Hi, we need our own robot for the after-school clubs. We run the sessions, we own the machines and every repair comes out of our pocket. The robots we rent now get binned because one small bit snapped. I want a small tracked robot kit that the kids screw together themselves, program over USB, drive round the room and take apart again. It should follow a black line on the floor, spot obstacles ahead and out to at least 80 degrees on each side, and obey the 38 kHz infrared handsets we already have. Lamps and a beeper to play with, please.

Numbers: 4,000 a year. Ready to run, it has to go in our storage trays, so at most 250 mm long, 230 wide and 150 high, and no more than 900 g with its cells. The kids will bolt up to 300 g of their own stuff on top. On a hard floor 0.15 m/s is plenty, but it must turn on the spot, also on short carpet with that load on, and pass over a 6 mm cable. Power is 7.4 V from two of our protected 18650 cells (18.5 x 69 mm, 2200 mAh). A charge has to last a one-hour session, and kids must be able to change the cells without tools.

A trainer should be able to swap a broken drive part, track part or sensor in a ten-minute break with simple hand tools, and a small break shouldn't cost us a big part. Leads will get swapped by mistake, and that mustn't kill a board. Aim for 40 dollars of parts per robot, without cells.

---

## What the club room asks

The robot may weigh 900 g; I plan for 750 g. With 300 g on top that is 10.3 N, or 2.6 N on each of four wheels when it is shared evenly. Children will also lean on it. Nobody asks for that, but I check a hand pressing with 100 N, 25 N a wheel, to see what gives first.

The hardest drive case is turning on the spot on carpet with the load on. The commonest repairs will be tracks, motors and sensors, so each must come off without stripping the robot.

## Main choices

| Question | Taken | Set aside | Why |
|---|---|---|---|
| Layout | two decks, 40 mm apart | one low plate | Even at the full 230 mm width, boards and battery sit in a trough about 93 mm wide between the motor mounts, with every plug down between the tracks |
| Track | pinned links | one-piece rubber belt | one tear costs the whole belt |
| Slack | idler that slides in a slot | sprung idler | a spring adds a pivot and an arm on each side |
| Wheel mounts | metal brackets across the robot | motors bolted to the deck | the wheels' leverage would prise at holes in brittle sheet |
| Looking sideways | one sonar on a servo | three fixed sonars | three boards to buy, and still only three directions |

The decks are 221 mm long and stay 2.5 mm inside the tracks. They are 3 mm acrylic. A hand pressing between posts 100 mm apart gives 100 × 100 / 4 = 2,500 N mm. Beside the cable hole 62 mm of width is left, so the stress is 2,500 / 93 mm³ = 27 MPa, against about 70 for acrylic. A 2 mm sheet would see 61 MPa. The 40 mm posts leave 12 mm between the motor bracket and the upper deck for nuts and screw ends.

## Turning on the spot sets the gearbox

There are no road wheels, so the weight sits under the sprockets and idlers, 121.5 mm apart. The tracks are 160 mm apart and the sprocket's pitch radius is 26.5 mm. Each sprocket then needs:

- hard floor, no load: 0.5 × 7.4 N × 61 / 160 × 26.5 mm = 0.04 N m
- carpet, loaded: 0.9 × 10.3 N × 61 / 160 × 26.5 mm = 0.09 N m
- the same with a robot of the full 900 g: 0.9 × 11.8 N × 61 / 160 × 26.5 mm = 0.11 N m

A cheap plastic gear motor at 120:1 gives about 0.13 N m behind its driver. The 48:1 version would give about 0.05 and stall on carpet. The price decided for this motor over a metal gearbox, but it can't keep up long spins on carpet, or on any floor with the load on.

At 75 rpm free and 166 mm of track a turn, the top speed is 0.21 m/s. At 0.15 m/s each motor still has 0.036 N m, which is 2.7 N of pull for the pair, a quarter of the loaded weight.

The sprocket hangs on the motor's plastic shaft with no bearing of its own. The weight gives 2.6 N × 25 mm / 10 mm³ = 6.5 MPa there. The leaning hand gives about 62 MPa, which is at nylon's limit.

## A track mended one link at a time

Each track has 50 links at 8.3 mm pitch. Only a 1.8 mm knurled neck on each steel pin grips: 1.35 ±0.02 mm in a bore of 1.26 ±0.04, so every pin is 0.03 to 0.15 mm tight. I estimate 45 N by hand, still to be tested. The rest of the pin is free.

Two rows of teeth drive each link, so it can't skew. The teeth thin from 3 to 1.2 mm at their tips and draw the links into line. The space between two rings of teeth can't be opened along the axis of a mould, so the sprocket is two mouldings, centred by a pilot and clocked by pegs. The idler is split for the same reason. Its two rims hold the links' guide horns between them.

The idler's axle slides 9 mm, which takes up about 18 mm of loop, or two links. A T-nut that can't turn lets one key set it from outside.

## Keeping leverage in metal

One U of 2 mm aluminium carries both motors and another both idler axles. Their arms rise through slots in the lower deck with 0.1 mm of play at each end, which holds the axles square within about 0.2 degrees over the 72 mm width. With the leaning hand, the motor bracket sees 25 N × 48 mm / 9.1 mm³ = 132 MPa across its screw holes, counted as empty. The alloy yields at about 190. The idler bracket is weaker, beside its axle slots: 25 N × 45 mm / 5.7 mm³ = 197 MPa if the strips there take the whole moment, so a hard lean may bend it.

## The head

A micro servo turns the sonar 90 degrees each way. The head is about 15 g at 20 mm from the axis. Reaching 500 degrees a second in 0.05 s takes about 0.001 N m, against 0.06 rated. The spline's 21 teeth can leave the head 8.6 degrees off centre, so the worst side still sees 81 degrees. The lead rises in a free loop that allows the sweep.

## Power, boards and leads

Two cells in series sit in a bought box whose lid slides 4 mm and lifts off. The controller and a shield stack on four posts. Each motor has a driver with its two bridges in parallel, good for 1.2 A, and a resettable fuse that holds 0.4 A. The controller keeps the motors to 6 V.

All three-way headers carry ground, 5 V and signal in the same order, so lamps, buzzer, receiver and servo can be swapped without harm. Leads from below come up through a 20 mm hole behind the servo. A cable tie on each motor takes the pull off its solder tabs.

## Materials and processes

| Pieces | Material | Process | What it asks of the shape |
|---|---|---|---|
| Decks | acrylic | laser | flat; no tool to pay for |
| Sonar bracket | acrylic | laser, bent warm | one straight bend |
| Two U brackets | aluminium 5052-H32 | laser, bent | 2 mm inside radius |
| Track links (400,000 a year) | PA6 | moulded, side cores | bores in line, draft |
| Track pins | C10C steel | cold headed, knurled | plain shank, small head |
| Sprocket halves, idler parts | ABS | moulded | even walls, straight pull |
| Couplers | acetal | moulded | 0.5 degree draft |
| Bearing and axle spacers | brass; aluminium 6061 | turned | one plain tube, one stepped |
| Boards | FR4 | etched, soldered | one outline for lamp, receiver and buzzer |

Motors, servo, 624 bearings, posts, battery box, leads and screws are bought.

## Building and mending

1. Push the brackets up through the lower deck and screw them on; add motors, sprockets and idlers.
2. Fit the line sensor and posts.
3. Fill the upper deck, lead the wires up and screw it down.
4. Add controller, shield and head.
5. Wrap the tracks round, push in the closing pins and set the slack.
6. Plug in the leads and load the cells.

To change a motor, push out one track pin, undo the sprocket's centre screw and two motor screws, and pull one plug. Its nuts are fixed in the bracket. The upper deck stays on.

To change the line sensor, undo two screws from below, lift the board out of its window, draw it out at the nose and pull its plug. Its nuts are pressed into the board, as screw heads between the decks could be reached only with the upper deck off. The two spacers under the board come loose and go back on the screws.

## Check against the brief

| Target | Verdict |
|---|---|
| 250 × 230 × 150 mm | met: 221 × 205 × about 133 over the wire loops |
| 900 g | 750 g by estimate with the old motors, which leaves 150 g for the stronger pair to add; to be weighed |
| 300 g on top | met: under 1 MPa in the deck, and with all 11.8 N on one wheel 30 in its shaft, of nylon's 60 or so, or 93 in the idler bracket, of 190 |
| 0.15 m/s | met by calculation, with 2.7 N of pull left; to be tested |
| Turn on the spot | hard floor met by calculation for short turns only: 0.05 N m with the load on, under the motor's peak of 0.13 but above its rated 0.04. Loaded carpet missed for long spins: 0.09 N m is above the motor's rated 0.04 and draws over 0.5 A, which can open the 0.4 A fuse; short turns to be tested. The motors must give way to ones rated for at least 0.13 N m (the 0.11 of a 900 g robot and a fifth more, as the carpet's grip is a guess) that still reach 0.15 m/s, with drivers and fuses to match; their weight, their fit on the bracket and their stall current through the battery box's 3 A switch have to be worked out |
| 6 mm cable | clearance met, with 8 mm under the bracket screws; the climb is to be tested |
| 80 degrees each side | not shown: 81 at worst, but only if the servo turns its full 180 degrees, which is to be tested; if it falls short, the horn bolted on end for end halves the spline's error |
| Line, 38 kHz handset, lamps, beeper, USB | all fitted, the USB socket at the controller's left edge; the receiver faces left, and its reach from the other sides is to be tested; the line sensors sit about 11 mm above the floor, and their reading from there is to be tested |
| 7.4 V, one hour | about 1.2 A from 2.2 Ah gives 1.8 h with the old motors; to be worked out again for the stronger pair, then tested |
| Cells without tools | met: the lid slides and lifts off by hand. Cells put in backwards would reverse the boards' supply, so the controller needs a guard |
| Built and taken apart by kids | to be tested: the sprocket's screw cuts into the nylon shaft and wears it, so the new motors need a metal thread there |
| Ten-minute repair | to be tested; a lower deck takes longer, and an idler is glued and changed whole. That misses the small break: a chipped tyre costs the wheel and two bearings, so disc and tyre must be screwed on |
| Swapped leads | met for three-way leads among the three-way headers, and at the bumper's socket: its mouth is 4.7 mm long and refuses a motor plug, which is 5.8 mm long and would enter a socket like the motors' own. Missed for jumper plugs put on backwards or on a longer header: none is keyed, and the sonar's lead turned round swaps its supply and ground, which can kill its board. The jumper leads need keyed plugs that enter only their own kind of header; the room on the boards has to be worked out |
| 40 dollars | not costed, which must be done before release; served by the lasered decks, moulded links and bought battery box, while the stronger motors will add to it |

Other weak spots stay open. Leaning on the robot overloads the motor shafts and may bend the idler bracket at its slots: the new motors need steel shafts, and the bracket 3 mm sheet, which would see 88 MPa. The servo's front screw hole runs into the notch for its lead, which must move clear. The motors have no encoders, so it drifts off a straight course.

The model that follows still has the old motors and jumper plugs, and none of the other changes named above. It can't be released before all are made.

design.py (build123d, millimetres) builds the pieces and their assembly, and ends with product, the parts list, where each made piece names the folder of its shop programs. Its other words: bodies: what moves as one, the first standing still; joins: how the copies of a body hold; joints: a tree, each at 0 in the pose drawn; holds_by: the pair that keeps a setting, or hand, or load; stops: copies that meet at the end of a range; loops: pins that close a linkage; rolls: how it runs on the floor; cables: drawn only; order: each copy with the way it comes from, and how far; show: about six seconds of the product at work; along: threaded on before the wire is fixed; carries: the load of its use; yearly: how many are made in a year; spec: the ratings, loads, sizes and flows of such a product; drives: what moves each axis; tolerances: datums, sizes and fits that matter, by piece. Part 1 of 3:

FILE: design.py
"""Tracked teaching robot: two acrylic decks, two gear motors, link tracks and a panning sonar. The nose points to -x."""
import cmath
import math

from build123d import *


UP = (Align.CENTER, Align.CENTER, Align.MIN)
DOWN = (Align.CENTER, Align.CENTER, Align.MAX)
SIDES = (-1, 1)  # left, right
DRAFT = 1
SLOPE = math.tan(math.radians(DRAFT))
ROOT_R = 0.6  # inside corners of mouldings
MOULD_PLAY, PUSH_PLAY = 0.2, 0.05  # across a loose fit between two mouldings, and across the push fits from the motor's shaft to the sprocket
SEAM = 0.3  # the groove where two shells of a case meet
M1_6_HOLE, M2_HOLE, M3_HOLE, BOARD_HOLE = 2, 2.2, 3.4, 3.2

# Track: y runs across a link from the edge next to the chassis, z out through the tread
PITCH, LINKS, TRACK_W, TRACK_Y = 8.3, 50, 44, 58
EYE, HINGE_PLAY = 3.2, 0.3
FINGERS = ((0, 5), (15.6, 19.2), (24.1, 28.7), (34.2, 37.7))
TOOTH_ROWS, WINDOW_W = (12, 41.5), 4
CLEAT_H, CLEAT_W, CLEAT_ROOT, CLEAT_LEAN, CLEAT_NOTCHES, CLEAT_RAMP = 3.2, 2.4, 1, 6, (6, 17, 28), 7
LINK_RIB, LINK_POCKET = 0.8, 1.2
HORN_ROWS, HORN_H, HORN_L, HORN_T = (18.9, 33), 6, 3.6, 1.8
HORN_TIP, HORN_POINT = 0.6, 3.5  # a horn is pointed sideways, to find its way between the idler's rims
PIN_D, PIN_L, PIN_HEAD_D, PIN_HEAD_H, PIN_EDGE = 1.2, 43.5, 2, 0.4, 0.2
PIN_NECK_D, PIN_NECK_L, PIN_TIP_D, PIN_POINT = 1.35, 1.8, 0.6, 1  # only the knurled neck grips, so any pin pushes in and out by hand
KNUCKLE_BORE, FINGER_BORE, BORE_MOUTH = 1.26, 1.4, 0.3
BORE_BAND, NECK_BAND = 0.04, 0.02  # each way, on the outer knuckle's bore and over the neck's knurl
FINGER_X = PITCH - (FINGER_BORE - PIN_D) / 2  # the fingers' bore is set back by its play, so that a pulled track keeps the sprocket's pitch
LINK_BENDS, CLOSING_LINK, CLOSING_TURN = (-13, 42), 43, 40  # a link bends back to the next one's cleat and forward to its horns

# Sprocket: z = 0 is the face of the outer ring of teeth
TEETH, SPOKES, TOOTH_T, TIP_R, SEAT_R, FLANK = 20, 10, 3, 28.4, 1.75, 38
TOOTH_TIP_T, TAPER_R = 1.2, 25  # the teeth thin from this radius to their tips, and so draw the links into line
PITCH_R = PITCH / 2 / math.sin(math.pi / TEETH)
FIRST_SEAT = 66  # where the first link's pin lies on it, in degrees up from the rear
RIM_R, RIM_DEEP, RIVET_R, WALL = 18, 7, 22, 1.8
HUB_R, HUB_BORE, HUB_SUNK, HUB_BOSS_R, HUB_BOSS_H = 11, 11, 4, 9.5, 0.3
SPOKE_CURVE = ((RIM_R + 0.2, -0.2), (15, -3), (HUB_R - 0.2, -HUB_SUNK - 0.6))
HUB_JOINT, HUB_FLOOR, PEG_D, PEG_R, PILOT_D, PILOT_L = 23.7, 2.5, 2.4, 4.6, 4.8, 2.3
COUPLER_AF, COUPLER_L, COUPLER_DRAFT, SOCKET_DEEP = 10.2, 19, 0.5, 11

# Idler: z = 0 is the face of the tyre
WHEELBASE, IDLER_R, IDLER_Y, IDLER_W, TYRE_W, TYRE_SEAT = 121.5, 25, 97, 28, 4.7, 3.4
IDLER_WEB, RIM_LEAD = 21.8, 1.5  # how deep the inner rim's face lies, and the chamfer on both rims that leads the horns in
DISC_R, DISC_SUNK, DISC_BOSS_R, DISC_BOLT_R, DISC_BOLTS, TYRE_DENTS = 20.5, 3.2, 9.5, 8, 6, 18
BEARING_BORE, BEARING_D, BEARING_W = 4, 13, 5  # ball bearing 624
BEARING_SUNK, BEARING_GAP, BEARING_FLOAT, SPIGOT_D = 11, 8, 0.2, 14.4
GATE_ROOM = 0.8  # from the end of the disc's spigot to the bearing, for gate marks up to 0.5 high
TYRE_CORE_R, TYRE_CORE_W, TYRE_CORE = 22.2, 1.4, 2.4
CRUSH_RIBS, CRUSH_R, CRUSH_L, CRUSH = 12, 0.6, 2.9, 0.1  # ribs in each bearing seat, and how much closer they stand than the bearing is wide
SPACER_D, SPACER_BORE, SPACER_EDGE, SPACER_FOOT_D, SPACER_NOSE, AXLE_L = 7, 4.2, 0.3, 10, 1.5, 60
RUN_R = math.hypot(IDLER_R + EYE / 2 + 0.1, PITCH / 2)  # circle of the pins round the idler
PIN_Z = CLEAT_H + 0.05
AXLE_Z, IDLER_Z = PIN_Z + PITCH_R, PIN_Z + RUN_R
SPROCKET_Y = TRACK_Y + TOOTH_ROWS[1] + TOOTH_T / 2

# Decks
DECK_T, LOWER_Z, POST_L, POST_AF = 3, 16, 40, 4.7
UPPER_Z = LOWER_Z + POST_L + DECK_T
DECK_CORNERS = ((-43, 42.5, 8), (0, 55.5, 12), (16, 55.5, 6), (24, 44, 4), (108, 44, 4), (116, 55.5, 6), (138, 55.5, 12), (178, 46.5, 3))  # x, y, radius
POSTS = [(x, side * y) for x, y in ((-30, 42.3), (70, 39.5), (172, 44)) for side in SIDES]

# TT gear motor, in its own frame: the shaft is z, the can lies at -x
MOTOR_L, MOTOR_W, MOTOR_T, MOTOR_NOSE, MOTOR_BACK = 70, 22.5, 18.8, 11.3, 26.3
SHAFT_D, SHAFT_FLAT, SHAFT_OUT, SHAFT_IN = 5.4, 3.7, 9, 8
MOTOR_HOLE_X, MOTOR_HOLES, MOTOR_PEG_X, MOTOR_LUG, MOTOR_Y = 20.5, 17.5, 11, 14.3, 36
MOTOR_END, MOTOR_NECK, MOTOR_TAB, MOTOR_TABS = MOTOR_LUG + 2.3 - MOTOR_L, 11, 8.2, 8
MOTOR_CAN_D, MOTOR_CAN_FLATS, STRAP_T, STRAP_W = 20.2, 15.1, 0.6, 5.4
TIE_X, TIE_W, TIE_T, TIE_HEAD = -44, 2.5, 1, (3.6, 5, 4.7)  # cable tie that takes the pull off the solder tabs

# Two U-shaped brackets lie across under the lower deck, and their arms rise through slots in it that set them square.
# One carries both motors and one both idler axles, so the wheels' leverage stays in the metal. z = 0 is the deck's underside
BRACKET_T, BRACKET_R, BRACKET_Z, ARM_CORNER = 2, 2, LOWER_Z - DECK_T, 2
BEND_Y = MOTOR_Y - BRACKET_T - BRACKET_R
MOTOR_BRACKET, IDLER_BRACKET = (5, 27, 31), (WHEELBASE - 11, WHEELBASE + 19, 25)  # front, rear, height
BRACKET_SCREW_INSET, BRACKET_SCREW_Y, CLINCH_HOLE, PEG_HOLE, TAIL_NOTCH_R = 5.5, 20, 4.2, 4.5, 12
ARM_PLAY_X, ARM_PLAY_Y, ARM_SLOT_W, SLOT_RELIEF = 0.1, 0.2, 5.2, 0.8  # each side
TENSION, TENSION_SLOT_W = (-2, 7), 5  # how far an idler's axle slides, to set the track's slack
T_NUT_L, T_NUT_END, T_NUT_W, T_NUT_T, T_NUT_BEVEL, T_NUT_RIB = 11.5, 4, 8, 3.7, 1.3, (4.8, 0.8)  # M4 nut for a slot of 5
SPACER_L = IDLER_Y - BEARING_SUNK - 2 * BEARING_W - BEARING_GAP - MOTOR_Y

# Openings in the decks
CABLE_HOLE, CABLE_HOLE_D = (33, 0), 20
SPARE_HOLES = ((-36, 0, 5.5), (-2.5, -44, 7), (-2.5, 44, 7), (37, -36, 4), (37, 36, 4))  # x, y, diameter
NOSE_SLOT_X, NOSE_SLOT_Y, NOSE_SLOT, TAIL_HOLE, TAIL_HOLE_D = -36.5, 23.5, (4, 10), (109, 0), 20

# Micro servo, in its own frame: z = 0 under its ears, the long end at +x
SERVO_X, SERVO_L, SERVO_W, SERVO_NOSE, SERVO_UP, SERVO_DOWN = -3.5, 22.8, 12.2, 6.1, 6.8, 15.9
EARS_L, EAR_T, EAR_PITCH, COLLAR_D, COLLAR_H = 32.3, 2.5, 27.8, 11.6, 4
SPLINE_D, SPLINE_TEETH, SPLINE_H = 4.8, 21, 3.5
SERVO_MIDDLE = SERVO_L / 2 - SERVO_NOSE
SERVO_SCREWS = [(SERVO_X + SERVO_MIDDLE + side * EAR_PITCH / 2, 0) for side in SIDES]
SERVO_LEAD_Z, SERVO_SEAMS = 4 - SERVO_DOWN, (-1, 3 - SERVO_DOWN)
SERVO_WINDOW, LEAD_NOTCH = (SERVO_L + 0.4, SERVO_W + 0.5), (1.6, 4.6)  # the notch lets the lead down through the deck

# Sonar head, about the servo's axis; the mask's sizes run from the middle of the cans
PAN, PAN_RANGE = 6, 90
HEAD_T, HORN_ARM, HORN_ARM_T, HORN_HUB, HORN_SCREW_Y = 2.5, 16, 1.5, 7, 11.5
FOOT_Z = UPPER_Z + SERVO_UP + COLLAR_H + 0.6
MASK_X, CAN_RISE, BEND_R, FOOT_BACK, FOOT_W = 15, 15, 2.5, 6.2, 32
MASK_CORNERS = ((21.5, BEND_R - CAN_RISE, 4), (25.5, -6, 14), (25, 5, 14), (23.3, 10, 8), (26, 20.5, 2.8), (13, 15, 8))  # half width, height, radius
MASK_BACK = Location(Plane((-MASK_X, 0, HEAD_T + CAN_RISE), x_dir=(0, 0, 1), z_dir=(1, 0, 0)))
CAN_D, CAN_H, CAN_PITCH, CAN_LEGS = 16, 12, 26, 10

# Circuit boards: the underside is z = 0
BOARD_T, BOARD_SPACER, LEG = 1.6, 2, 1.4
GRID, HEADER_PIN, PIN_REACH, BEND_Z, PLUG_GAP, PLUG_L = 2.54, 0.64, 6, 4.2, 2, 14  # 0.1 inch headers and jumper plugs
CONTACT = HEADER_PIN - 0.02  # a contact's gap before the pin spreads it
MODULE_FRONT, MODULE_BACK, MODULE_W, MODULE_HEADER, MODULE_PART = 20.5, 10.5, 23, 6, -11.5
MODULE_HOLES = [(0, -8), (0, 8)]
LAMP_AT, RECEIVER_AT, LINE_X = (-20.5, 28), (16.5, 34.5), -11.5
BUZZER_D, BUZZER_H, BUZZER_LEGS = 12, 8.5, 7.6
LINE_CORNERS = ((-22.5, 17.5, 2), (-11.5, 17.5, 2), (-11.5, 14, 1), (9.5, 14, 1))
EYE_X, EYE_PITCH, EYE_SIZE, EYE_LEGS = -17, 12.7, (8.7, 4.6, 5.6), (4.4, 2.54)
SONAR_SIZE, SONAR_HEADER, SONAR_SCREW_HOLE = (20, 45), 8, 1.8
SONAR_HOLES = [(x, y) for x in (-8, 8) for y in (-20.5, 20.5)]
UNO_L, UNO_W, UNO_REAR, UNO_POST_L, SOCKET_H = 68.6, 53.3, 103.3, 12, 8.5  # Arduino Uno outline and header grid
UNO_HOLES = [(14.5, 2.54), (14.5, 50.8), (66.04, 7.62), (66.04, 35.56)]
UNO_STRIPS = ((10, 30.23, 50.8), (8, 54.61, 50.8), (8, 36.83, 2.54), (6, 57.15, 2.54))  # pins, middle
JACK_AT, JACK_L, JACK_AXIS, JACK_SLEEVE, JACK_SWITCH = (11, 7.6), 13.7, 6.5, 6, (-3, -4.7)  # 5.5 x 2.1 barrel socket; JACK_AT is its rear terminal
BOOT_START, BOOT_BEND, BOOT_ANGLE = 19, 11, 70
USB_AT, USB_L, USB_W, USB_H = (0, 38), 7.3, 9, 3.2  # USB-C socket; USB_AT is the middle of its mouth
USB_TABS = [(x, y) for x in (1.5, 5.7) for y in (-4.3, 4.3)]
XH_PITCH, XH_W, XH_H = 2.5, 5.75, 7  # JST XH
PH_PITCH, PH_L, PH_W, PH_H, PH_WALL = 2, 5.9, 4.5, 6, 0.6  # JST PH, two ways: too small for an XH plug
MOTOR_SOCKETS, BUMPER_SOCKET, SPARE_SOCKET = ((6, 28.8), (16.8, 28.8), (6, 20.8), (16.8, 20.8)), (6.8, 3.2), (49, 30.5)
SHIELD_HEADERS = {"left lamp": (3, 45, 21), "right lamp": (3, 48.6, 21), "buzzer": (3, 52.2, 21), "receiver": (3, 48.6, 11), "servo": (3, 55.8, 11),
                  "spare": (3, 45, 11), "sonar": (4, 60, 36), "line": (5, 61, 18)}  # pins, middle

# Battery box: z = 0 is its underside, the switch end faces -y
BOX_X, BOX_L, BOX_W, BOX_H, BOX_SEAM, BOX_WALL, BOX_R = 139, 90, 43, 22.5, 12, 1.5, 2.5
SWITCH_X, SWITCH_WINDOW, SWITCH_TRAVEL, OUTLET_X, BOX_SCREW_Y = 9.5, (8.5, 6.5), 3.5, -15, 25
CELL_D, CELL_L, CELL_PITCH, CELL_SPRING, CELL_PLATE = 18.5, 69, 19.6, 7, 0.5  # protected 18650 with a button top
CELL_BAY = CELL_L + CELL_SPRING + CELL_PLATE
CELL_Y, CELL_Z = (BOX_L - CELL_BAY) / 2 - 2 * BOX_WALL, BOX_WALL + CELL_D / 2
CRADLE_PITCH, BOX_SCREW_Z = 28, 2.1
LID_SLIDE, LID_PLAY, HOOK_PITCH, HOOK_T, HOOK_L, HOOK_H, HOOK_FOOT = 4, 0.05, 56, 1.2, 4, 3, 1.3  # the lid slides toward the switch end and then lifts off
TONGUE_L, TONGUE_W, TONGUE_T, TONGUE_Z, BARB = 8, 6, 1, 19.5, 0.4
WIRE_D, TWIST_STEPS = 1.3, 5  # a lead twists over the last points of its way


def knuckles():
    """The spans across a link that take the pin under its cleat: all that the next link's fingers leave free."""
    ends = [a - HINGE_PLAY for a, _ in FINGERS[1:]] + [TRACK_W]
    return [(b + HINGE_PLAY, end) for (_, b), end in zip(FINGERS, ends)]


def across(y):
    """The plane across a link at y; an extrusion from it runs toward the chassis."""
    return Plane.XZ.offset(-y)


def round_corners(sketch, points, radius):
    for x, y in points:
        fillet(sketch.vertices().sort_by_distance((x, y, 0))[0], radius)


def make_track_link():
    r, clear = EYE / 2, EYE / 2 + HINGE_PLAY
    window = (TOOTH_ROWS[0] - WINDOW_W / 2, TOOTH_ROWS[0] + WINDOW_W / 2)
    plate_end = TOOTH_ROWS[1] - WINDOW_W / 2
    with BuildPart() as link:
        with BuildSketch(Plane.XY.offset(-r)):  # shoe, with the necks of its knuckles and fingers
            with Locations((clear, 0)):
                Rectangle(PITCH - 2 * clear, plate_end, align=Align.MIN)
            for x, spans in ((0, knuckles()), (PITCH - clear, FINGERS)):
                for a, b in spans:
                    with Locations((x, a)):
                        Rectangle(clear, min(b, plate_end) - a, align=Align.MIN)
            with Locations((0, window[0])):
                Rectangle(PITCH, WINDOW_W, align=Align.MIN, mode=Mode.SUBTRACT)
        extrude(amount=EYE)
        for x, spans in ((0, knuckles()), (PITCH, FINGERS)):
            for a, b in spans:
                with BuildSketch(across(b)):
                    with Locations((x, 0)):
                        Circle(r)
                extrude(amount=b - a)
        with BuildSketch(across(TRACK_W)):  # cleat
            with Locations((0, CLEAT_ROOT)):
                Trapezoid(CLEAT_W, CLEAT_H - CLEAT_ROOT, 90 - CLEAT_LEAN, align=(Align.CENTER, Align.MIN))
        extrude(amount=TRACK_W)
        with BuildSketch(Plane.YZ):  # its notches, its ramp, and its bridges over the next link's fingers
            with Locations(*[(y, CLEAT_H + 0.2) for y in CLEAT_NOTCHES]):
                Rectangle(1, 1, rotation=45)
            Polygon((TRACK_W - CLEAT_RAMP, CLEAT_H), (TRACK_W, r + 0.1), (TRACK_W, CLEAT_H), align=None)
            for a, b in FINGERS:
                with Locations(((a + b) / 2, 0)):
                    Rectangle(b - a + 2 * HINGE_PLAY, 2 * clear)
        extrude(amount=r, both=True, mode=Mode.SUBTRACT)
        root, tip, bar, rib = clear + LINK_RIB, PITCH - r, PITCH - clear - LINK_RIB, LINK_RIB
        with BuildSketch(Plane.XY.offset(r)):  # tapered pockets in the tread
            for a, b in FINGERS[1:]:
                Polygon((root, a - rib), (tip, a + rib), (tip, b - rib), (root, b + rib), align=None)
            for (_, a), (b, _) in zip(FINGERS[1:], FINGERS[2:]):
                Polygon((root, a + 2.1 * rib), (bar, a + 0.7 * rib), (bar, b - 0.7 * rib), (root, b - 2.1 * rib), align=None)
            b = FINGERS[0][1]
            Polygon((root, rib), (tip, rib), (tip, b - rib), (root, b - 2.5 * rib), align=None)
            Polygon((root, b - 1.4 * rib), (bar, b - 0.2 * rib), (bar, window[0] - rib), (root, window[0] - rib), align=None)
        extrude(amount=-LINK_POCKET, mode=Mode.SUBTRACT)
        with BuildSketch(Plane.XY.offset(-r)):  # guide horns
            with Locations(*[(PITCH / 2, y) for y in HORN_ROWS]):
                Rectangle(HORN_L, HORN_T)
        extrude(amount=-HORN_H, taper=2)
        fillet([e for e in link.edges().group_by(Axis.Z)[0] if e.length < HORN_T], 1.4)
        with BuildSketch(Plane.YZ):  # their points
            with Locations(*[(y, -r - HORN_H) for y in HORN_ROWS]):
                Rectangle(HORN_T, HORN_POINT, align=(Align.CENTER, Align.MIN))
                Polygon((-HORN_TIP / 2, 0), (HORN_TIP / 2, 0), (HORN_T / 2, HORN_POINT), (-HORN_T / 2, HORN_POINT), align=None, mode=Mode.SUBTRACT)
        extrude(amount=PITCH, mode=Mode.SUBTRACT)
        with BuildSketch(across(TRACK_W)):  # bores
            Circle(KNUCKLE_BORE / 2)
            with Locations((FINGER_X, 0)):
                Circle(FINGER_BORE / 2)
        extrude(amount=TRACK_W, mode=Mode.SUBTRACT)
        with Locations(across(TRACK_W)):
            Cone(KNUCKLE_BORE / 2 + BORE_MOUTH / 2, KNUCKLE_BORE / 2, BORE_MOUTH, align=UP, mode=Mode.SUBTRACT)
    return link.part


def pin_profile():
    """The pin's shank as (r, z), from its point up to the underside of its head."""
    shank, neck = PIN_D / 2, PIN_NECK_D / 2
    return [(0, -PIN_L), (PIN_TIP_D / 2, -PIN_L), (shank, PIN_POINT - PIN_L), (shank, -PIN_NECK_L - PIN_EDGE), (neck, -PIN_NECK_L), (neck, 0)]


def make_track_pin():
    with BuildPart() as pin:
        with BuildSketch(Plane.XZ):
            Polygon(*pin_profile(), (0, 0), align=None)
        revolve(axis=Axis.Z)
        Cylinder(PIN_HEAD_D / 2, PIN_HEAD_H, align=UP)
        fillet(pin.edges().sort_by(Axis.Z)[-1], PIN_EDGE)
    return pin.part


def tooth_ring(bore_r):
    """Outline of a ring of teeth, with a seat on +x."""
    c, s = math.cos(math.radians(FLANK)), math.sin(math.radians(FLANK))
    x, y, run = -SEAT_R * s, SEAT_R * c, 4.5
    with BuildSketch() as ring:
        Circle(TIP_R)
        with PolarLocations(PITCH_R, TEETH):
            Circle(SEAT_R, mode=Mode.SUBTRACT)
            Polygon((x, -y), (x + run * c, -y - run * s), (x + run * c, y + run * s), (x, y), align=None, mode=Mode.SUBTRACT)
        fillet([v for v in ring.vertices() if math.hypot(v.X, v.Y) > TIP_R - 0.01], 0.7)
        Circle(bore_r, mode=Mode.SUBTRACT)
    return ring.sketch


def tooth_taper(face, depth):
    """What is taken off the teeth on their face at that z, so deep at the tips; as a section about the axis."""
    with BuildSketch(Plane.XZ) as taper:
        Polygon((TAPER_R, face), (2 * TIP_R - TAPER_R, face), (2 * TIP_R - TAPER_R, face + 2 * depth), align=None)
    return taper.sketch


def spoke_outline(inner, outer, root_w, tip_w):
    with BuildSketch() as spokes:
        with PolarLocations(0, SPOKES):
            Polygon((inner, -root_w / 2), (outer, -tip_w / 2), (outer, tip_w / 2), (inner, root_w / 2), align=None)
    return spokes.sketch


def make_sprocket_outer():
    bore, floor = HUB_BORE / 2, WALL - HUB_JOINT
    tube, lean = bore + WALL, (HUB_JOINT - HUB_SUNK) * SLOPE
    pilot, end = (PILOT_D - MOULD_PLAY) / 2, -HUB_JOINT - PILOT_L
    with BuildPart() as half:
        extrude(spoke_outline(bore + 0.6, RIM_R + 1, 2.7, 1.3), amount=-2 * RIM_DEEP, taper=DRAFT / 2)
        with BuildSketch(Plane.XZ):  # the spokes fall in a curve from the rim to the sunk hub
            with BuildLine():
                ThreePointArc(*SPOKE_CURVE)
                at_rim, _, at_hub = SPOKE_CURVE
                Polyline(at_hub, (tube - 1, at_hub[1]), (tube - 1, -12), (RIM_R + 0.7, 0.5 - RIM_DEEP), (RIM_R + 0.7, at_rim[1]), at_rim)
            make_face()
        revolve(axis=Axis.Z, mode=Mode.INTERSECT)
        extrude(tooth_ring(RIM_R + 1), amount=-TOOTH_T)
        revolve(tooth_taper(-TOOTH_T, TOOTH_T - TOOTH_TIP_T), Axis.Z, mode=Mode.SUBTRACT)  # on the side that meets the shoes
        with BuildSketch(Plane.XZ) as section:  # rim with its raised lip and rivet band; hub with its boss, and the pilot that centres it on the inner half
            Polygon((RIM_R, 0.6), (RIM_R + RIM_DEEP * SLOPE, -RIM_DEEP), (RIM_R + WALL - 0.1, -RIM_DEEP), (RIM_R + WALL, -TOOTH_T), (RIVET_R + 1.6, -1),
                    (RIVET_R + 1.6, 0.25), (RIVET_R - 1.6, 0.25), (RIVET_R - 1.9, 0.6), align=None)
            Polygon((1.3, floor), (1.3, end), (pilot - 0.3, end), (pilot, end + 0.4), (pilot, -HUB_JOINT), (tube - lean, -HUB_JOINT), (tube, -HUB_SUNK - WALL),
                    (HUB_R, -HUB_SUNK - WALL), (HUB_R, -HUB_SUNK - 0.3), (HUB_R - 0.3, -HUB_SUNK), (HUB_BOSS_R, -HUB_SUNK), (HUB_BOSS_R - 0.1, HUB_BOSS_H - HUB_SUNK),
                    (bore, HUB_BOSS_H - HUB_SUNK), (bore - lean, floor), align=None)
            round_corners(section, [(tube, -HUB_SUNK - WALL), (bore - lean, floor)], ROOT_R)
        revolve(axis=Axis.Z)
        with Locations((0, 0, 0.25)), PolarLocations(RIVET_R, TEETH, 180 / TEETH):
            Cone(0.7, 0.45, 0.45, align=UP)
        with Locations((PEG_R, 0, -HUB_JOINT), (-PEG_R, 0, -HUB_JOINT)):  # pegs keep both rings in step
            Cone(PEG_D / 2 - 0.2, PEG_D / 2, PILOT_L - 0.3, align=DOWN)
    return half.part


def make_sprocket_inner():
    """z = 0 is the ring's face toward the motor."""
    top = TOOTH_ROWS[1] - TOOTH_ROWS[0] + TOOTH_T - HUB_JOINT
    mouth, tube, rim = top - HUB_FLOOR - SOCKET_DEEP, HUB_BORE / 2 + WALL + 0.3, TOOTH_T + 1.5
    socket_af = COUPLER_AF + PUSH_PLAY - 2 * (COUPLER_L - SOCKET_DEEP) * math.tan(math.radians(COUPLER_DRAFT))
    with BuildPart() as half:
        extrude(tooth_ring(RIM_R + 1), amount=TOOTH_T)
        for face, way in ((0, 1), (TOOTH_T, -1)):
            revolve(tooth_taper(face, way * (TOOTH_T - TOOTH_TIP_T) / 2), Axis.Z, mode=Mode.SUBTRACT)
        extrude(spoke_outline(tube - 1, RIM_R + 1, 1.8, 1.5), amount=rim - 0.3, taper=DRAFT)
        with BuildSketch(Plane.XZ):
            Polygon((RIM_R, 0), (RIM_R + WALL, 0), (RIM_R + WALL - rim * SLOPE, rim), (RIM_R + rim * SLOPE, rim), align=None)
            Polygon((PILOT_D / 2, mouth), (tube + mouth * SLOPE, mouth), (tube, 0), (tube - top * SLOPE, top), (PILOT_D / 2 + 0.3, top), (PILOT_D / 2, top - 0.3), align=None)
        revolve(axis=Axis.Z)
        with BuildSketch(Plane.XY.offset(mouth)):  # socket for the coupler
            RegularPolygon(socket_af / 2, 6, major_radius=False)
        extrude(amount=SOCKET_DEEP, taper=COUPLER_DRAFT, mode=Mode.SUBTRACT)
        with Locations((0, 0, mouth)):
            Cone(socket_af / 2 + 0.9, socket_af / 2 - 0.1, 0.8, align=UP, mode=Mode.SUBTRACT)
        with Locations((PEG_R, 0, top), (-PEG_R, 0, top)):
            Cylinder((PEG_D + MOULD_PLAY) / 2, HUB_FLOOR, align=DOWN, mode=Mode.SUBTRACT)
    return half.part


def make_coupler():
    with BuildPart() as coupler:
        with BuildSketch():
            RegularPolygon(COUPLER_AF / 2, 6, major_radius=False)
        extrude(amount=COUPLER_L, taper=COUPLER_DRAFT)
        chamfer(coupler.edges().group_by(Axis.Z)[-1], 0.4)
        with BuildSketch():  # fits the TT motor's shaft, 5.4 with flats 3.7 apart
            Circle((SHAFT_D + PUSH_PLAY) / 2)
            Rectangle(SHAFT_FLAT + PUSH_PLAY, 2 * SHAFT_D, mode=Mode.INTERSECT)
        extrude(amount=SHAFT_IN, mode=Mode.SUBTRACT)
        Cone(SHAFT_D / 2 + 0.5, SHAFT_FLAT / 2, 0.8, align=UP, mode=Mode.SUBTRACT)
        with Locations((0, 0, COUPLER_L)):
            Cone(2.7, 2.9, COUPLER_L - SHAFT_IN - WALL, align=DOWN, mode=Mode.SUBTRACT)
            Hole(1.3)
    return coupler.part


def make_idler_tyre():
    bore = DISC_R + MOULD_PLAY / 2
    with BuildPart() as tyre:
        with BuildSketch(Plane.XZ) as section:
            Polygon((DISC_R + 0.5, 0), (bore, -0.5), (bore, -TYRE_SEAT), (DISC_R - 1.5, -TYRE_SEAT), (DISC_R - 1.5, -TYRE_W), (IDLER_R - RIM_LEAD, -TYRE_W),
                    (IDLER_R, RIM_LEAD - TYRE_W), (IDLER_R - 0.05, -0.5), (DISC_R + 1.9, -0.5), (DISC_R + 1.5, 0), align=None)
            fillet(section.vertices().sort_by(Axis.X)[-2], 0.7)
            with Locations((TYRE_CORE_R, -TYRE_W)):  # cored from behind
                Trapezoid(TYRE_CORE_W, TYRE_CORE, 88, align=(Align.CENTER, Align.MIN), mode=Mode.SUBTRACT)
        revolve(axis=Axis.Z)
        with BuildSketch(Plane.XY.offset(-0.5)):
            with PolarLocations(IDLER_R - 1.7, TYRE_DENTS):
                SlotOverall(4, 1, rotation=90)
        extrude(amount=-0.5, mode=Mode.SUBTRACT)
    return tyre.part


def make_idler_disc():
    bore, back, spigot, end = HUB_BORE / 2, DISC_SUNK + 2.2, (SPIGOT_D - MOULD_PLAY) / 2, GATE_ROOM - BEARING_SUNK
    with BuildPart() as disc:
        with BuildSketch(Plane.XZ):
            with BuildLine():
                ThreePointArc((DISC_R, -0.8), (15, -2.7), (DISC_BOSS_R, -DISC_SUNK - 0.4))
                Polyline((DISC_BOSS_R, -DISC_SUNK - 0.4), (DISC_BOSS_R - 0.2, -DISC_SUNK), (bore, -DISC_SUNK), (bore - 0.15, end),
                         (spigot - 0.45, end), (spigot - 0.1, end + 0.4), (spigot, -back), (DISC_BOSS_R, -back))
                ThreePointArc((DISC_BOSS_R, -back), (14.5, -4.7), (DISC_R - 2, -TYRE_SEAT))
                Polyline((DISC_R - 2, -TYRE_SEAT), (DISC_R, -TYRE_SEAT), (DISC_R, -0.8))
            make_face()
        revolve(axis=Axis.Z)
        with Locations((0, 0, -DISC_SUNK)), PolarLocations(DISC_BOLT_R, DISC_BOLTS):
            Cylinder(1, 1, align=UP)
        fillet([e for e in disc.edges().filter_by(GeomType.CIRCLE) if e.radius < 1.1 and e.arc_center.Z > 0.5 - DISC_SUNK], 0.5)
    return disc.part


def make_idler_wheel():
    top, web = -DISC_SUNK - 2.2, -IDLER_WEB
    outer_seat = -BEARING_SUNK - BEARING_W
    inner_seat, end = outer_seat - BEARING_GAP + BEARING_FLOAT, outer_seat - BEARING_GAP - BEARING_W
    seat, hub = (BEARING_D + MOULD_PLAY) / 2, SPIGOT_D / 2 + 1.5
    mouth = seat + BEARING_W * SLOPE
    with BuildPart() as wheel:
        with BuildSketch(Plane.XZ) as section:  # hub for two 624 bearings, web and rim
            Polygon((SPIGOT_D / 2, top), (SPIGOT_D / 2 - 0.1, -BEARING_SUNK + 0.3), (mouth, -BEARING_SUNK), (seat, outer_seat),
                    (seat - 0.85, outer_seat), (seat - 1, inner_seat), (seat, inner_seat), (mouth, end + 0.3), (mouth + 0.3, end),
                    (hub - 0.1, end), (hub, web - WALL), (IDLER_R - WALL - 0.1, web - WALL), (IDLER_R - WALL, -IDLER_W), (IDLER_R - 0.5, -IDLER_W),
                    (IDLER_R - 0.05, 0.5 - IDLER_W), (IDLER_R, web - RIM_LEAD), (IDLER_R - RIM_LEAD, web), (hub + 0.3, web), (hub, top), align=None)
            round_corners(section, [(hub, web - WALL), (IDLER_R - WALL, web - WALL), (hub, web)], ROOT_R)
        revolve(axis=Axis.Z)
        for floor in (Plane.XY.offset(outer_seat), -Plane.XY.offset(inner_seat)):  # crush ribs with a lead-in
            with Locations(floor), PolarLocations((BEARING_D - CRUSH) / 2 + CRUSH_R, CRUSH_RIBS):
                Cylinder(CRUSH_R, CRUSH_L, align=UP)
                with Locations((0, 0, CRUSH_L)):
                    Cone(CRUSH_R, CRUSH_R / 3, BEARING_W / 4, align=UP)
        with BuildSketch(Plane.XY.offset(web - WALL)):
            with PolarLocations((hub + IDLER_R) / 2 - 1, DISC_BOLTS):
                Rectangle(IDLER_R - hub, 1.2)
        extrude(amount=WALL + 2 + IDLER_WEB - IDLER_W)
    return wheel.part


def make_axle_spacer():
    """Its nose bears on the inner ring of a 624 bearing, and its wide foot spans the bracket's slot."""
    with BuildPart() as tube:
        with Locations((0, 0, -SPACER_NOSE)):
            Cylinder(SPACER_FOOT_D / 2, SPACER_L - SPACER_NOSE, align=DOWN)
        chamfer(tube.edges().filter_by(GeomType.CIRCLE), SPACER_EDGE)
        Cylinder(SPACER_D / 2, SPACER_NOSE, align=DOWN)
        chamfer(tube.edges().sort_by(Axis.Z)[-1], SPACER_EDGE)
        Hole(SPACER_BORE / 2)
    return tube.part


def make_bearing_spacer():
    with BuildPart() as tube:
        Cylinder(SPACER_D / 2, BEARING_GAP, align=DOWN)
        chamfer(tube.edges().filter_by(GeomType.CIRCLE), SPACER_EDGE)
        Hole(SPACER_BORE / 2)
    return tube.part


def bracket_screws(*brackets):
    return [(x, side * BRACKET_SCREW_Y) for front, rear, _ in brackets for x in (front + BRACKET_SCREW_INSET, rear - BRACKET_SCREW_INSET) for side in SIDES]


def bracket_base(bracket):
    """The flat between the bends, with holes for four clinch nuts; it leaves the deck's tail hole open."""
    front, rear, _ = bracket
    with BuildSketch() as base:
        with Locations((front, 0)):
            Rectangle(rear - front, 2 * BEND_Y, align=(Align.MIN, Align.CENTER))
        with Locations(*bracket_screws(bracket)):
            Circle(CLINCH_HOLE / 2, mode=Mode.SUBTRACT)
        with Locations(TAIL_HOLE):
            Circle(TAIL_NOTCH_R, mode=Mode.SUBTRACT)
    return base.sketch


def bracket_arm(bracket):
    """An arm above its bend, seen from the left."""
    front, rear, height = bracket
    with BuildSketch() as arm:
        with Locations((front, BRACKET_R)):
            Rectangle(rear - front, height - BRACKET_R, align=Align.MIN)
        fillet(arm.vertices().group_by(Axis.Y)[-1], ARM_CORNER)
    return arm.sketch


def motor_arm():
    with BuildSketch() as arm:  # the TT motor's two holes and its locating peg
        add(bracket_arm(MOTOR_BRACKET))
        with Locations(*row(2, MOTOR_HOLE_X, AXLE_Z - BRACKET_Z, pitch=MOTOR_HOLES)):
            Circle(CLINCH_HOLE / 2, mode=Mode.SUBTRACT)
        with Locations((MOTOR_PEG_X, AXLE_Z - BRACKET_Z)):
            Circle(PEG_HOLE / 2, mode=Mode.SUBTRACT)
    return arm.sketch


def idler_arm():
    corner = 0.5
    with BuildSketch() as arm:  # the rib of the axle's T-nut slides in the slot, and can't turn
        add(bracket_arm(IDLER_BRACKET))
        with Locations((WHEELBASE + TENSION[0] - T_NUT_END - corner, IDLER_Z - BRACKET_Z)):
            RectangleRounded(TENSION[1] - TENSION[0] + T_NUT_L + 2 * corner, TENSION_SLOT_W, corner, align=(Align.MIN, Align.CENTER), mode=Mode.SUBTRACT)
    return arm.sketch


def u_bracket(bracket, arm):
    front, rear, _ = bracket
    with BuildPart() as sheet:
        extrude(bracket_base(bracket), amount=BRACKET_T, dir=(0, 0, -1))
        with BuildSketch(across(BEND_Y)):
            with Locations((front, 0)):
                Rectangle(rear - front, BRACKET_T, align=(Align.MIN, Align.MAX))
        bend = revolve(axis=Axis((0, BEND_Y, BRACKET_R), (1, 0, 0)), revolution_arc=90, mode=Mode.PRIVATE)
        upright = extrude(across(MOTOR_Y) * arm, amount=BRACKET_T, dir=(0, -1, 0), mode=Mode.PRIVATE)
        add([bend, upright])
        mirror([bend, upright], about=Plane.XZ)
    return sheet.part


def make_motor_bracket():
    return u_bracket(MOTOR_BRACKET, motor_arm())


def make_idler_bracket():
    return u_bracket(IDLER_BRACKET, idler_arm())


def track_pins(turn=0):
    """Every pin as x + iz, with the sprocket turned forward so far: round its front, back along the floor, round the idler and along the sagging top run."""
    sprocket, idler, first = complex(0, AXLE_Z), complex(WHEELBASE, IDLER_Z), math.radians(FIRST_SEAT + turn)

    def lay(sag_r):
        near, far, span = sag_r + PITCH_R, sag_r + RUN_R, abs(idler - sprocket)
        along = (near ** 2 - far ** 2 + span ** 2) / (2 * span)
        sag = sprocket + (idler - sprocket) / span * complex(along, math.sqrt(near ** 2 - along ** 2))
        leave, meet = cmath.phase(sag - idler), cmath.phase(sag - sprocket)
        runs = [(PITCH_R * (1.5 * math.pi - first), lambda s: sprocket + cmath.rect(PITCH_R, first + s / PITCH_R)),
                (WHEELBASE, lambda s: complex(s, PIN_Z)),
                (RUN_R * (leave + math.pi / 2), lambda s: idler + cmath.rect(RUN_R, s / RUN_R - math.pi / 2)),
                (sag_r * (leave - meet), lambda s: sag - cmath.rect(sag_r, leave - s / sag_r)),
                (math.inf, lambda s: sprocket + cmath.rect(PITCH_R, meet + s / PITCH_R))]

        def point(s):
            for length, run in runs:
                if s <= length:
                    return run(s)
                s -= length

        pins, s = [point(0)], 0
        for _ in range(LINKS):
            s += PITCH
            for _ in range(3):
                s += PITCH - abs(point(s) - pins[-1])
            pins.append(point(s))
        return pins

    deep, flat = 70, 400  # the radius of the sag that closes the loop lies between these
    for _ in range(24):
        pins = lay(middle := (deep + flat) / 2)
        overshoots = cmath.phase((pins[-1] - sprocket) / (pins[0] - sprocket)) > 0
        deep, flat = (deep, middle) if overshoots else (middle, flat)
    return pins


def track_bends(turn=0):
    """The angle from each link to the next."""
    pins = track_pins(turn)
    return [math.degrees(cmath.phase((c - b) / (b - a))) for a, b, c in zip(pins, pins[1:], pins[2:])]


def link_places(side):
    """Both tracks have the same links, so the right one points the other way round."""
    pins = track_pins()
    spans = [(a, b - a) if side < 0 else (b, a - b) for a, b in zip(pins, pins[1:])]
    return [Location(Plane((at.real, side * TRACK_Y, at.imag), x_dir=(way.real, 0, way.imag), z_dir=(-side * way.imag, 0, side * way.real))) for at, way in spans]


def outward(x, y, z, side, turn=0):
    """A place whose z points away from the chassis on that side; turn lifts its x from the rear."""
    a = math.radians(turn)
    return Location(Plane((x, side * y, z), x_dir=(math.cos(a), 0, math.sin(a)), z_dir=(0, side, 0)))


def symmetric_outline(corners):
    """A face through corners (x, y, radius) and their mirror images in y."""
    points = [(x, -y, r) for x, y, r in corners] + list(corners[::-1])
    with BuildSketch() as outline:
        Polygon(*[p[:2] for p in points], align=None)
        for x, y, r in points:
            round_corners(outline, [(x, y)], r)
    return outline.sketch


def arm_slots():
    """Each fits an arm at its outer face and both ends, with reliefs for its square edges, and clears its bend on the inner side."""
    with BuildSketch() as slots:
        for front, rear, _ in (MOTOR_BRACKET, IDLER_BRACKET):
            length = rear - front + 2 * ARM_PLAY_X
            with Locations(((front + rear) / 2, MOTOR_Y + ARM_PLAY_Y)):
                Rectangle(length, ARM_SLOT_W, align=(Align.CENTER, Align.MAX))
                with GridLocations(length - SLOT_RELIEF, 0, 2, 1), Locations((0, -SLOT_RELIEF / 2)):
                    Circle(SLOT_RELIEF)
        fillet(slots.vertices().group_by(Axis.Y)[0], SLOT_RELIEF)
        mirror(about=Plane.XZ)
    return slots.sketch


def plan(places, points):
    """Where points of placed boards lie on a deck."""
    return [tuple((place * Pos(point)).position)[:2] for place in places for point in points]


def make_lower_deck():
    with BuildPart() as deck:
        with BuildSketch():
            add(symmetric_outline(DECK_CORNERS))
            add(arm_slots(), mode=Mode.SUBTRACT)
            with Locations(*POSTS, *bracket_screws(MOTOR_BRACKET, IDLER_BRACKET), *plan([LINE], MODULE_HOLES)):
                Circle(M3_HOLE / 2, mode=Mode.SUBTRACT)
            with Locations((LINE_X + EYE_X, 0)):  # the line sensor looks through here
                RectangleRounded(EYE_SIZE[0] + 1.5, 2 * EYE_PITCH + EYE_SIZE[1] + 2, 1.5, mode=Mode.SUBTRACT)
            with Locations((NOSE_SLOT_X, 0)), GridLocations(0, 2 * NOSE_SLOT_Y, 1, 2):
                RectangleRounded(*NOSE_SLOT, 0.5, mode=Mode.SUBTRACT)
            with Locations(TAIL_HOLE):
                Circle(TAIL_HOLE_D / 2, mode=Mode.SUBTRACT)
        extrude(amount=DECK_T)
    return deck.part


def make_upper_deck():
    with BuildPart() as deck:
        with BuildSketch():
            add(symmetric_outline(DECK_CORNERS))
            with Locations(*POSTS, *plan(MODULES, MODULE_HOLES), *plan([CONTROLLER], UNO_HOLES), (BOX_X, -BOX_SCREW_Y), (BOX_X, BOX_SCREW_Y)):
                Circle(M3_HOLE / 2, mode=Mode.SUBTRACT)
            with Locations((SERVO_X + SERVO_MIDDLE, 0)):  # SG90 window, the notch for its lead, and ear holes
                RectangleRounded(*SERVO_WINDOW, 0.5, mode=Mode.SUBTRACT)
                with Locations((-SERVO_WINDOW[0] / 2, 0)):
                    RectangleRounded(2 * LEAD_NOTCH[0], LEAD_NOTCH[1], 0.6, mode=Mode.SUBTRACT)
            with Locations(*SERVO_SCREWS):
                Circle(M2_HOLE / 2, mode=Mode.SUBTRACT)
            with Locations(CABLE_HOLE):
                Circle(CABLE_HOLE_D / 2, mode=Mode.SUBTRACT)
            for x, y, d in SPARE_HOLES:
                with Locations((x, y)):
                    Circle(d / 2, mode=Mode.SUBTRACT)
        extrude(amount=DECK_T)
    return deck.part


def mask_outline():
    """The bracket above its bend, about the middle of the cans, with x toward the ears."""
    with BuildSketch() as mask:
        add(symmetric_outline([(x, y, r) for y, x, r in MASK_CORNERS]))
        with GridLocations(0, CAN_PITCH, 1, 2):
            Circle(CAN_D / 2 + 0.3, mode=Mode.SUBTRACT)
        with Locations(*SONAR_HOLES):
            Circle(M1_6_HOLE / 2, mode=Mode.SUBTRACT)
        with Locations((SONAR_HEADER, 0)):  # clears the header's solder joints
            RectangleRounded(3.4, 4 * GRID + 0.6, 1, mode=Mode.SUBTRACT)
    return mask.sketch


def foot_outline():
    """The bracket behind its bend, about the servo's axis."""
    with BuildSketch() as foot:
        with Locations((FOOT_BACK, 0)):
            Rectangle(MASK_X - BEND_R + FOOT_BACK, FOOT_W, align=(Align.MAX, Align.CENTER))
        fillet(foot.vertices().group_by(Axis.X)[-1], 2)
        Circle(HORN_HUB / 2 + 0.15, mode=Mode.SUBTRACT)
        with GridLocations(0, 2 * HORN_SCREW_Y, 1, 2):
            Circle(M1_6_HOLE / 2, mode=Mode.SUBTRACT)
    return foot.sketch


def make_sonar_bracket():
    with BuildPart() as bracket:
        extrude(foot_outline(), amount=HEAD_T)
        with BuildSketch(Plane.YZ.offset(BEND_R - MASK_X)):
            Rectangle(FOOT_W, HEAD_T, align=(Align.CENTER, Align.MIN))
        revolve(axis=Axis((BEND_R - MASK_X, 0, HEAD_T + BEND_R), (0, 1, 0)), revolution_arc=90)
        extrude(MASK_BACK * mask_outline(), amount=HEAD_T, dir=(-1, 0, 0))
    return bracket.part


def row(count, x=0, y=0, along_x=False, pitch=GRID):
    steps = [(k - (count - 1) / 2) * pitch for k in range(count)]
    return [(x + s, y) if along_x else (x, y + s) for s in steps]


def eye_legs(y):
    return [(EYE_X + a * EYE_LEGS[0] / 2, y + b * EYE_LEGS[1] / 2) for a in SIDES for b in SIDES]


def can_legs(side):
    return row(2, 0, side * CAN_PITCH / 2, pitch=CAN_LEGS)


def strip_legs():
    return [p for count, x, y in UNO_STRIPS for p in row(count, x, y, True)]


def circuit_board(outline, legs, screws=(), screw_hole=BOARD_HOLE):
    with BuildPart() as board:
        with BuildSketch():
            add(outline)
            for points, d in ((legs, 1), (screws, screw_hole)):
                if points:
                    with Locations(*points):
                        Circle(d / 2, mode=Mode.SUBTRACT)
        extrude(amount=BOARD_T)
    return board.part


def module_board(legs):
    outline = symmetric_outline(((-MODULE_FRONT, MODULE_W / 2, 3), (MODULE_BACK, MODULE_W / 2, 1)))
    return circuit_board(outline, row(3, MODULE_HEADER) + legs, MODULE_HOLES)


def make_lamp_board():
    return module_board(row(2, MODULE_PART))


def make_receiver_board():
    return module_board(row(3, MODULE_PART))


def make_buzzer_board():
    return module_board(row(2, MODULE_PART, pitch=BUZZER_LEGS))


def make_line_board():
    legs = [p for k in (-1, 0, 1) for p in eye_legs(k * EYE_PITCH)]
    return circuit_board(symmetric_outline(LINE_CORNERS), row(5, MODULE_HEADER) + legs, MODULE_HOLES, CLINCH_HOLE)


def make_sonar_board():
    with BuildSketch() as outline:
        RectangleRounded(*SONAR_SIZE, 1)
    return circuit_board(outline.sketch, row(4, SONAR_HEADER) + can_legs(-1) + can_legs(1), SONAR_HOLES, SONAR_SCREW_HOLE)


def uno_outline():
    with BuildSketch() as outline:
        RectangleRounded(UNO_L, UNO_W, 1.5, align=Align.MIN)
    return outline.sketch


def make_controller_board():
    with BuildPart() as board:
        add(circuit_board(uno_outline(), strip_legs() + [(USB_AT[0] + x, USB_AT[1] + y) for x, y in USB_TABS], UNO_HOLES))
        with BuildSketch():  # plated slots of the barrel socket
            with Locations(JACK_AT):
                with Locations((0, 0), (-JACK_SLEEVE, 0)):
                    SlotOverall(3, 1, rotation=90)
                with Locations(JACK_SWITCH):
                    SlotOverall(3, 1)
        extrude(amount=BOARD_T, mode=Mode.SUBTRACT)
    return board.part


def make_shield_board():
    legs = strip_legs() + row(4, *SPARE_SOCKET, True, XH_PITCH)
    legs += [p for at in MOTOR_SOCKETS for p in row(2, *at, True, XH_PITCH)] + row(2, *BUMPER_SOCKET, True, PH_PITCH)
    legs += [p for header in SHIELD_HEADERS.values() for p in row(*header)]
    return circuit_board(uno_outline(), legs)


def pan_screw(d, length, head_d, head_h, point=0):
    """Cross-recessed pan head; a tapping screw has a point."""
    tip, taper = (0.1 * d, point) if point else (0.38 * d, 0.12 * d)
    with BuildPart() as screw:
        with BuildSketch(Plane.XZ):
            with BuildLine():
                Polyline((0.2 * head_d, head_h), (0, head_h), (0, -length), (tip, -length), (d / 2, taper - length), (d / 2, 0), (head_d / 2, 0), (head_d / 2, 0.45 * head_h))
                RadiusArc((head_d / 2, 0.45 * head_h), (0.2 * head_d, head_h), -0.4 * head_d)
            make_face()
        revolve(axis=Axis.Z)
        with Locations((0, 0, head_h)), PolarLocations(0, 2, 0, 180):
            Box(0.55 * head_d, 0.13 * head_d, head_h, mode=Mode.SUBTRACT)
    return screw.part


def make_m3_screw(length):
    return pan_screw(3, length, 5.6, 2.4)


def make_m2_screw(length):
    return pan_screw(2, length, 4, 1.6)


def make_m1_6_screw(length):
    return pan_screw(1.6, length, 3.2, 1.3)


def make_sprocket_screw():
    return pan_screw(2.2, 22, 4.2, 1.8, point=1.8)


def make_box_screw():
    with BuildPart() as screw:
        Cylinder(1.5, 8, align=DOWN)
        Cone(1.5, 3.36, 1.86, align=DOWN)
        with BuildSketch():
            RegularPolygon(1, 6, major_radius=False)
        extrude(amount=-1.3, mode=Mode.SUBTRACT)
    return screw.part


def make_axle_screw():
    with BuildPart() as screw:
        Cylinder(2, AXLE_L, align=DOWN)
        Cylinder(3.5, 4, align=UP)
        chamfer([screw.edges().filter_by(GeomType.CIRCLE).sort_by(Axis.Z)[k] for k in (0, -1)], 0.4)
        with BuildSketch(Plane.XY.offset(4)):
            RegularPolygon(1.5, 6, major_radius=False)
        extrude(amount=-2.2, mode=Mode.SUBTRACT)
    return screw.part


def hexagon(af, height, thread, depth=None):
    """A nut or post with turned ends, threaded right through or so deep from each end."""
    with BuildPart() as body:
        Cylinder(0.59 * af, height, align=UP)
        chamfer(body.edges().filter_by(GeomType.CIRCLE), 0.08 * af)
        with BuildSketch():
            RegularPolygon(af / 2, 6, major_radius=False)
        extrude(amount=height, mode=Mode.INTERSECT)
        with Locations(*[(0, 0, z) for z in ((0, height - depth) if depth else (0,))]):
            Cylinder(thread / 2, depth or height, align=UP, mode=Mode.SUBTRACT)
    return body.part


def ring(bore, outside, height):
    with BuildPart() as body:
        Cylinder(outside / 2, height, align=UP)
        Cylinder(bore / 2, height, align=UP, mode=Mode.SUBTRACT)
    return body.part


def make_clinch_nut():
    with BuildPart() as nut:
        Cylinder(3.15, 1.5, align=UP)
        Cylinder(CLINCH_HOLE / 2, 0.9, align=DOWN)
        Hole(1.5)
    return nut.part


def make_axle_nut():
    """z = 0 is the face that bears on the bracket, and the long end lies at +x."""
    with BuildPart() as nut:
        with BuildSketch(Plane.YZ.offset(-T_NUT_END)) as section:
            Rectangle(T_NUT_W, T_NUT_T, align=(Align.CENTER, Align.MAX))
            chamfer(section.vertices().group_by(Axis.Y)[0], T_NUT_BEVEL)
            Rectangle(*T_NUT_RIB, align=(Align.CENTER, Align.MIN))
        extrude(amount=T_NUT_L)
        Hole(2)
    return nut.part


def make_gearbox():
    middle, length = (MOTOR_NOSE - MOTOR_BACK) / 2, MOTOR_NOSE + MOTOR_BACK
    with BuildPart() as box:
        with Locations((middle, 0)):
            Box(length, MOTOR_W, MOTOR_T, align=UP)
        fillet(box.edges().filter_by(Axis.Z).group_by(Axis.X)[-1], 5)
        fillet(box.edges().group_by(Axis.Z)[0] + box.edges().group_by(Axis.Z)[-1], 0.8)
        with BuildSketch(Plane.XY.offset(MOTOR_T / 2)):  # seam between the halves
            with Locations((middle, 0)):
                Rectangle(length, MOTOR_W)
            with Locations((MOTOR_NOSE - SEAM, 0)):
                RectangleRounded(2 * length, MOTOR_W - 2 * SEAM, 5 - SEAM, align=(Align.MAX, Align.CENTER), mode=Mode.SUBTRACT)
        extrude(amount=SEAM / 2, both=True, mode=Mode.SUBTRACT)
        with BuildSketch(Plane.YZ.offset(-MOTOR_BACK)):  # neck that holds the can
            with Locations((0, MOTOR_T / 2)):
                Circle(MOTOR_W / 2)
                Rectangle(MOTOR_W, MOTOR_T - 1.6, mode=Mode.INTERSECT)
        extrude(amount=-MOTOR_NECK)
        with Locations((0, 0, MOTOR_T / 2)):
            with Locations((MOTOR_LUG - 0.5, 0)):
                Box(5.6, 5.4, 2.6)  # front lug
            with Locations((MOTOR_LUG, 0)):
                Cylinder(1.4, 3, mode=Mode.SUBTRACT)
        with Locations((0, 0, MOTOR_T)):
            Cylinder(3.7, 0.6, align=UP)
        with Locations((-MOTOR_PEG_X, 0)):
            Cylinder(2, 2, align=DOWN)  # locating peg
        with Locations((-MOTOR_HOLE_X, 0)), GridLocations(0, MOTOR_HOLES, 1, 2):
            Cylinder(1.55, 3 * MOTOR_T, mode=Mode.SUBTRACT)
        Cylinder(SHAFT_D / 2 + 0.1, 3 * MOTOR_T, mode=Mode.SUBTRACT)
    return box.part


def make_motor_can():
    neck, end = -MOTOR_BACK - MOTOR_NECK, MOTOR_END + 1
    with BuildPart() as can:
        with BuildSketch(Plane.YZ.offset(neck)):
            with Locations((0, MOTOR_T / 2)):
                Circle(MOTOR_CAN_D / 2)
                Rectangle(MOTOR_W, MOTOR_CAN_FLATS, mode=Mode.INTERSECT)
        extrude(amount=end + 2 - neck)
        with Locations((end + 1, 0, MOTOR_T / 2)):
            Cylinder(4.5, 2, rotation=(0, 90, 0))  # rear bearing
        with Locations((end + 4, 0, MOTOR_T / 2 - MOTOR_TAB)), GridLocations(0, MOTOR_TABS, 1, 2):
            Box(2.2, 0.4, 2)  # solder tabs
    return can.part


def make_motor_strap():
    with BuildPart() as strap:
        with BuildSketch(Plane.XY.offset(MOTOR_T / 2)):
            with Locations((MOTOR_END, 0)):
                RectangleRounded(22, MOTOR_W + 2 * STRAP_T, 2, align=(Align.MIN, Align.CENTER))
            with Locations((MOTOR_END + 1, 0)):
                Rectangle(22, MOTOR_W, align=(Align.MIN, Align.CENTER), mode=Mode.SUBTRACT)
        extrude(amount=STRAP_W / 2, both=True)
    return strap.part

def make_motor_tie():
    """Drawn tight round the can, its strap and the two leads; z runs along the can, and the head lies at -x."""
    flat, side = MOTOR_CAN_FLATS / 2, MOTOR_W / 2 + STRAP_T
    edge, under = math.sqrt(MOTOR_CAN_D ** 2 / 4 - flat ** 2) + 0.1, -MOTOR_TAB - WIRE_D / 2 - 0.05
    corners = ((flat, edge), (STRAP_W / 2, side), (-STRAP_W / 2, side), (-flat, edge + 0.1), (under, (MOTOR_TABS + WIRE_D) / 2))
    with BuildPart() as tie:
        with BuildSketch():
            bundle = Polygon(*corners, *[(x, -y) for x, y in corners[::-1]], align=None)
            offset(amount=TIE_T)
            add(bundle, mode=Mode.SUBTRACT)
        extrude(amount=TIE_W / 2, both=True)
        with Locations((under, 0)):
            Box(*TIE_HEAD, align=(Align.MAX, Align.CENTER, Align.CENTER))
    return tie.part


def make_motor_shaft():
    with BuildPart() as shaft:
        with BuildSketch(Plane.XY.offset(-SHAFT_OUT)):
            Circle(SHAFT_D / 2)
            Rectangle(SHAFT_FLAT, SHAFT_D, mode=Mode.INTERSECT)
        extrude(amount=MOTOR_T + 2 * SHAFT_OUT)
        Cylinder(SHAFT_D / 2, MOTOR_T, align=UP)
        with Locations((0, 0, MOTOR_T + SHAFT_OUT), (0, 0, -SHAFT_OUT)):
            Cylinder(0.85, 15, mode=Mode.SUBTRACT)
    return shaft.part


def make_servo_case():
    with BuildPart() as case:
        with Locations((SERVO_MIDDLE, 0, -SERVO_DOWN)):
            Box(SERVO_L, SERVO_W, SERVO_UP + SERVO_DOWN, align=UP)
        fillet(case.edges().filter_by(Axis.Z), 0.8)
        with BuildSketch(*[Plane.XY.offset(z) for z in SERVO_SEAMS]):  # seams of the gear cover and the bottom cap
            with Locations((SERVO_MIDDLE, 0)):
                Rectangle(SERVO_L, SERVO_W)
                RectangleRounded(SERVO_L - SEAM, SERVO_W - SEAM, 0.8, mode=Mode.SUBTRACT)
        extrude(amount=SEAM, mode=Mode.SUBTRACT)
        with BuildSketch():
            with Locations((SERVO_MIDDLE, 0)):
                RectangleRounded(EARS_L, SERVO_W, 1)
                with GridLocations(EAR_PITCH, 0, 2, 1):
                    Circle(1.05, mode=Mode.SUBTRACT)
        extrude(amount=EAR_T)
        with BuildSketch(Plane.XY.offset(SERVO_UP)):  # covers of the output and the last gear
            Circle(COLLAR_D / 2)
            with Locations((COLLAR_D / 2 + 0.6, 0)):
                Circle(2.8)
        extrude(amount=COLLAR_H)
        with Locations((0, 0, SERVO_UP + COLLAR_H)):
            Hole(SPLINE_D / 2 + 0.1, 3)
        with Locations((-SERVO_NOSE, 0, SERVO_LEAD_Z)):
            Box(3, 4.4, 1.8, mode=Mode.SUBTRACT)
    return case.part


def make_servo_output():
    """z = 0 is the end of the spline."""
    with BuildPart() as output:
        Cylinder(SPLINE_D / 2, SPLINE_H + 3, align=DOWN)
        with PolarLocations(SPLINE_D / 2, SPLINE_TEETH):
            Box(0.5, 0.3, SPLINE_H - 0.4, align=DOWN, mode=Mode.SUBTRACT)
        Hole(1, 4.5)
    return output.part


def make_servo_horn():
    """z = 0 is the underside of its hub, level with the foot's."""
    socket = UPPER_Z + SERVO_UP + COLLAR_H + SPLINE_H - FOOT_Z
    with BuildPart() as horn:
        with BuildSketch(Plane.XY.offset(HEAD_T)):
            add(symmetric_outline(((-HORN_ARM, 1.9, 1.5), (0, HORN_HUB / 2 - 0.3, 10), (HORN_ARM, 1.9, 1.5))), rotation=90)
            with Locations(*[(0, side * (HORN_SCREW_Y + k * 2.5)) for side in SIDES for k in (-2, -1, 0, 1)]):
                Circle(0.65, mode=Mode.SUBTRACT)
            with GridLocations(0, 2 * HORN_SCREW_Y, 1, 2):  # two of its holes are opened for the bolts
                Circle(0.85, mode=Mode.SUBTRACT)
        extrude(amount=HORN_ARM_T)
        Cylinder(HORN_HUB / 2, HEAD_T + HORN_ARM_T, align=UP)
        with BuildSketch():
            Circle(SPLINE_D / 2 + 0.01)
            with PolarLocations(SPLINE_D / 2, SPLINE_TEETH):
                Rectangle(0.44, 0.26, mode=Mode.SUBTRACT)
        extrude(amount=socket, mode=Mode.SUBTRACT)
        Hole(M2_HOLE / 2)
    return horn.part


def square_pins(points, low, high, side=HEADER_PIN):
    with BuildPart() as pins:
        with Locations(*[(x, y, low) for x, y in points]):
            Box(side, side, high - low, align=UP)
    return pins.part


def make_header(count):
    """z = 0 is the board's top, and the row runs along y."""
    with BuildPart() as bar:
        Box(GRID, count * GRID, GRID, align=UP)
        with Locations(*row(count + 1, GRID / 2), *row(count + 1, -GRID / 2)):
            Box(0.6, 0.6, GRID, rotation=(0, 0, 45), align=UP, mode=Mode.SUBTRACT)
        add(square_pins(row(count), 0, GRID, CONTACT), mode=Mode.SUBTRACT)
    return bar.part


def make_upright_pin():
    return square_pins(row(1), -BOARD_T - LEG, GRID + PIN_REACH)


def make_bent_pin():
    """Points to +x."""
    with BuildPart() as pin:
        add(square_pins(row(1), -BOARD_T - LEG, BEND_Z + HEADER_PIN / 2))
        with Locations((0, 0, BEND_Z)):
            Box(PLUG_GAP + PIN_REACH, HEADER_PIN, HEADER_PIN, align=(Align.MIN, Align.CENTER, Align.CENTER))
        fillet(pin.edges().filter_by(Axis.Y).group_by(Axis.Z)[-1].group_by(Axis.X)[0], 0.6)
    return pin.part


def make_jumper_plug(count):
    """The pins go in at z = 0, and the wires leave at the top."""
    with BuildPart() as plug:
        Box(GRID, count * GRID, PLUG_L, align=UP)
        add(square_pins(row(count), 0, 7, CONTACT), mode=Mode.SUBTRACT)
        add(square_pins(row(count), PLUG_L - 3, PLUG_L, 1.9), mode=Mode.SUBTRACT)
        with Locations(*[(x, y, 7) for x, y in row(count, -GRID / 2)]):  # latch windows
            Box(0.8, 1.4, 5, mode=Mode.SUBTRACT)
    return plug.part
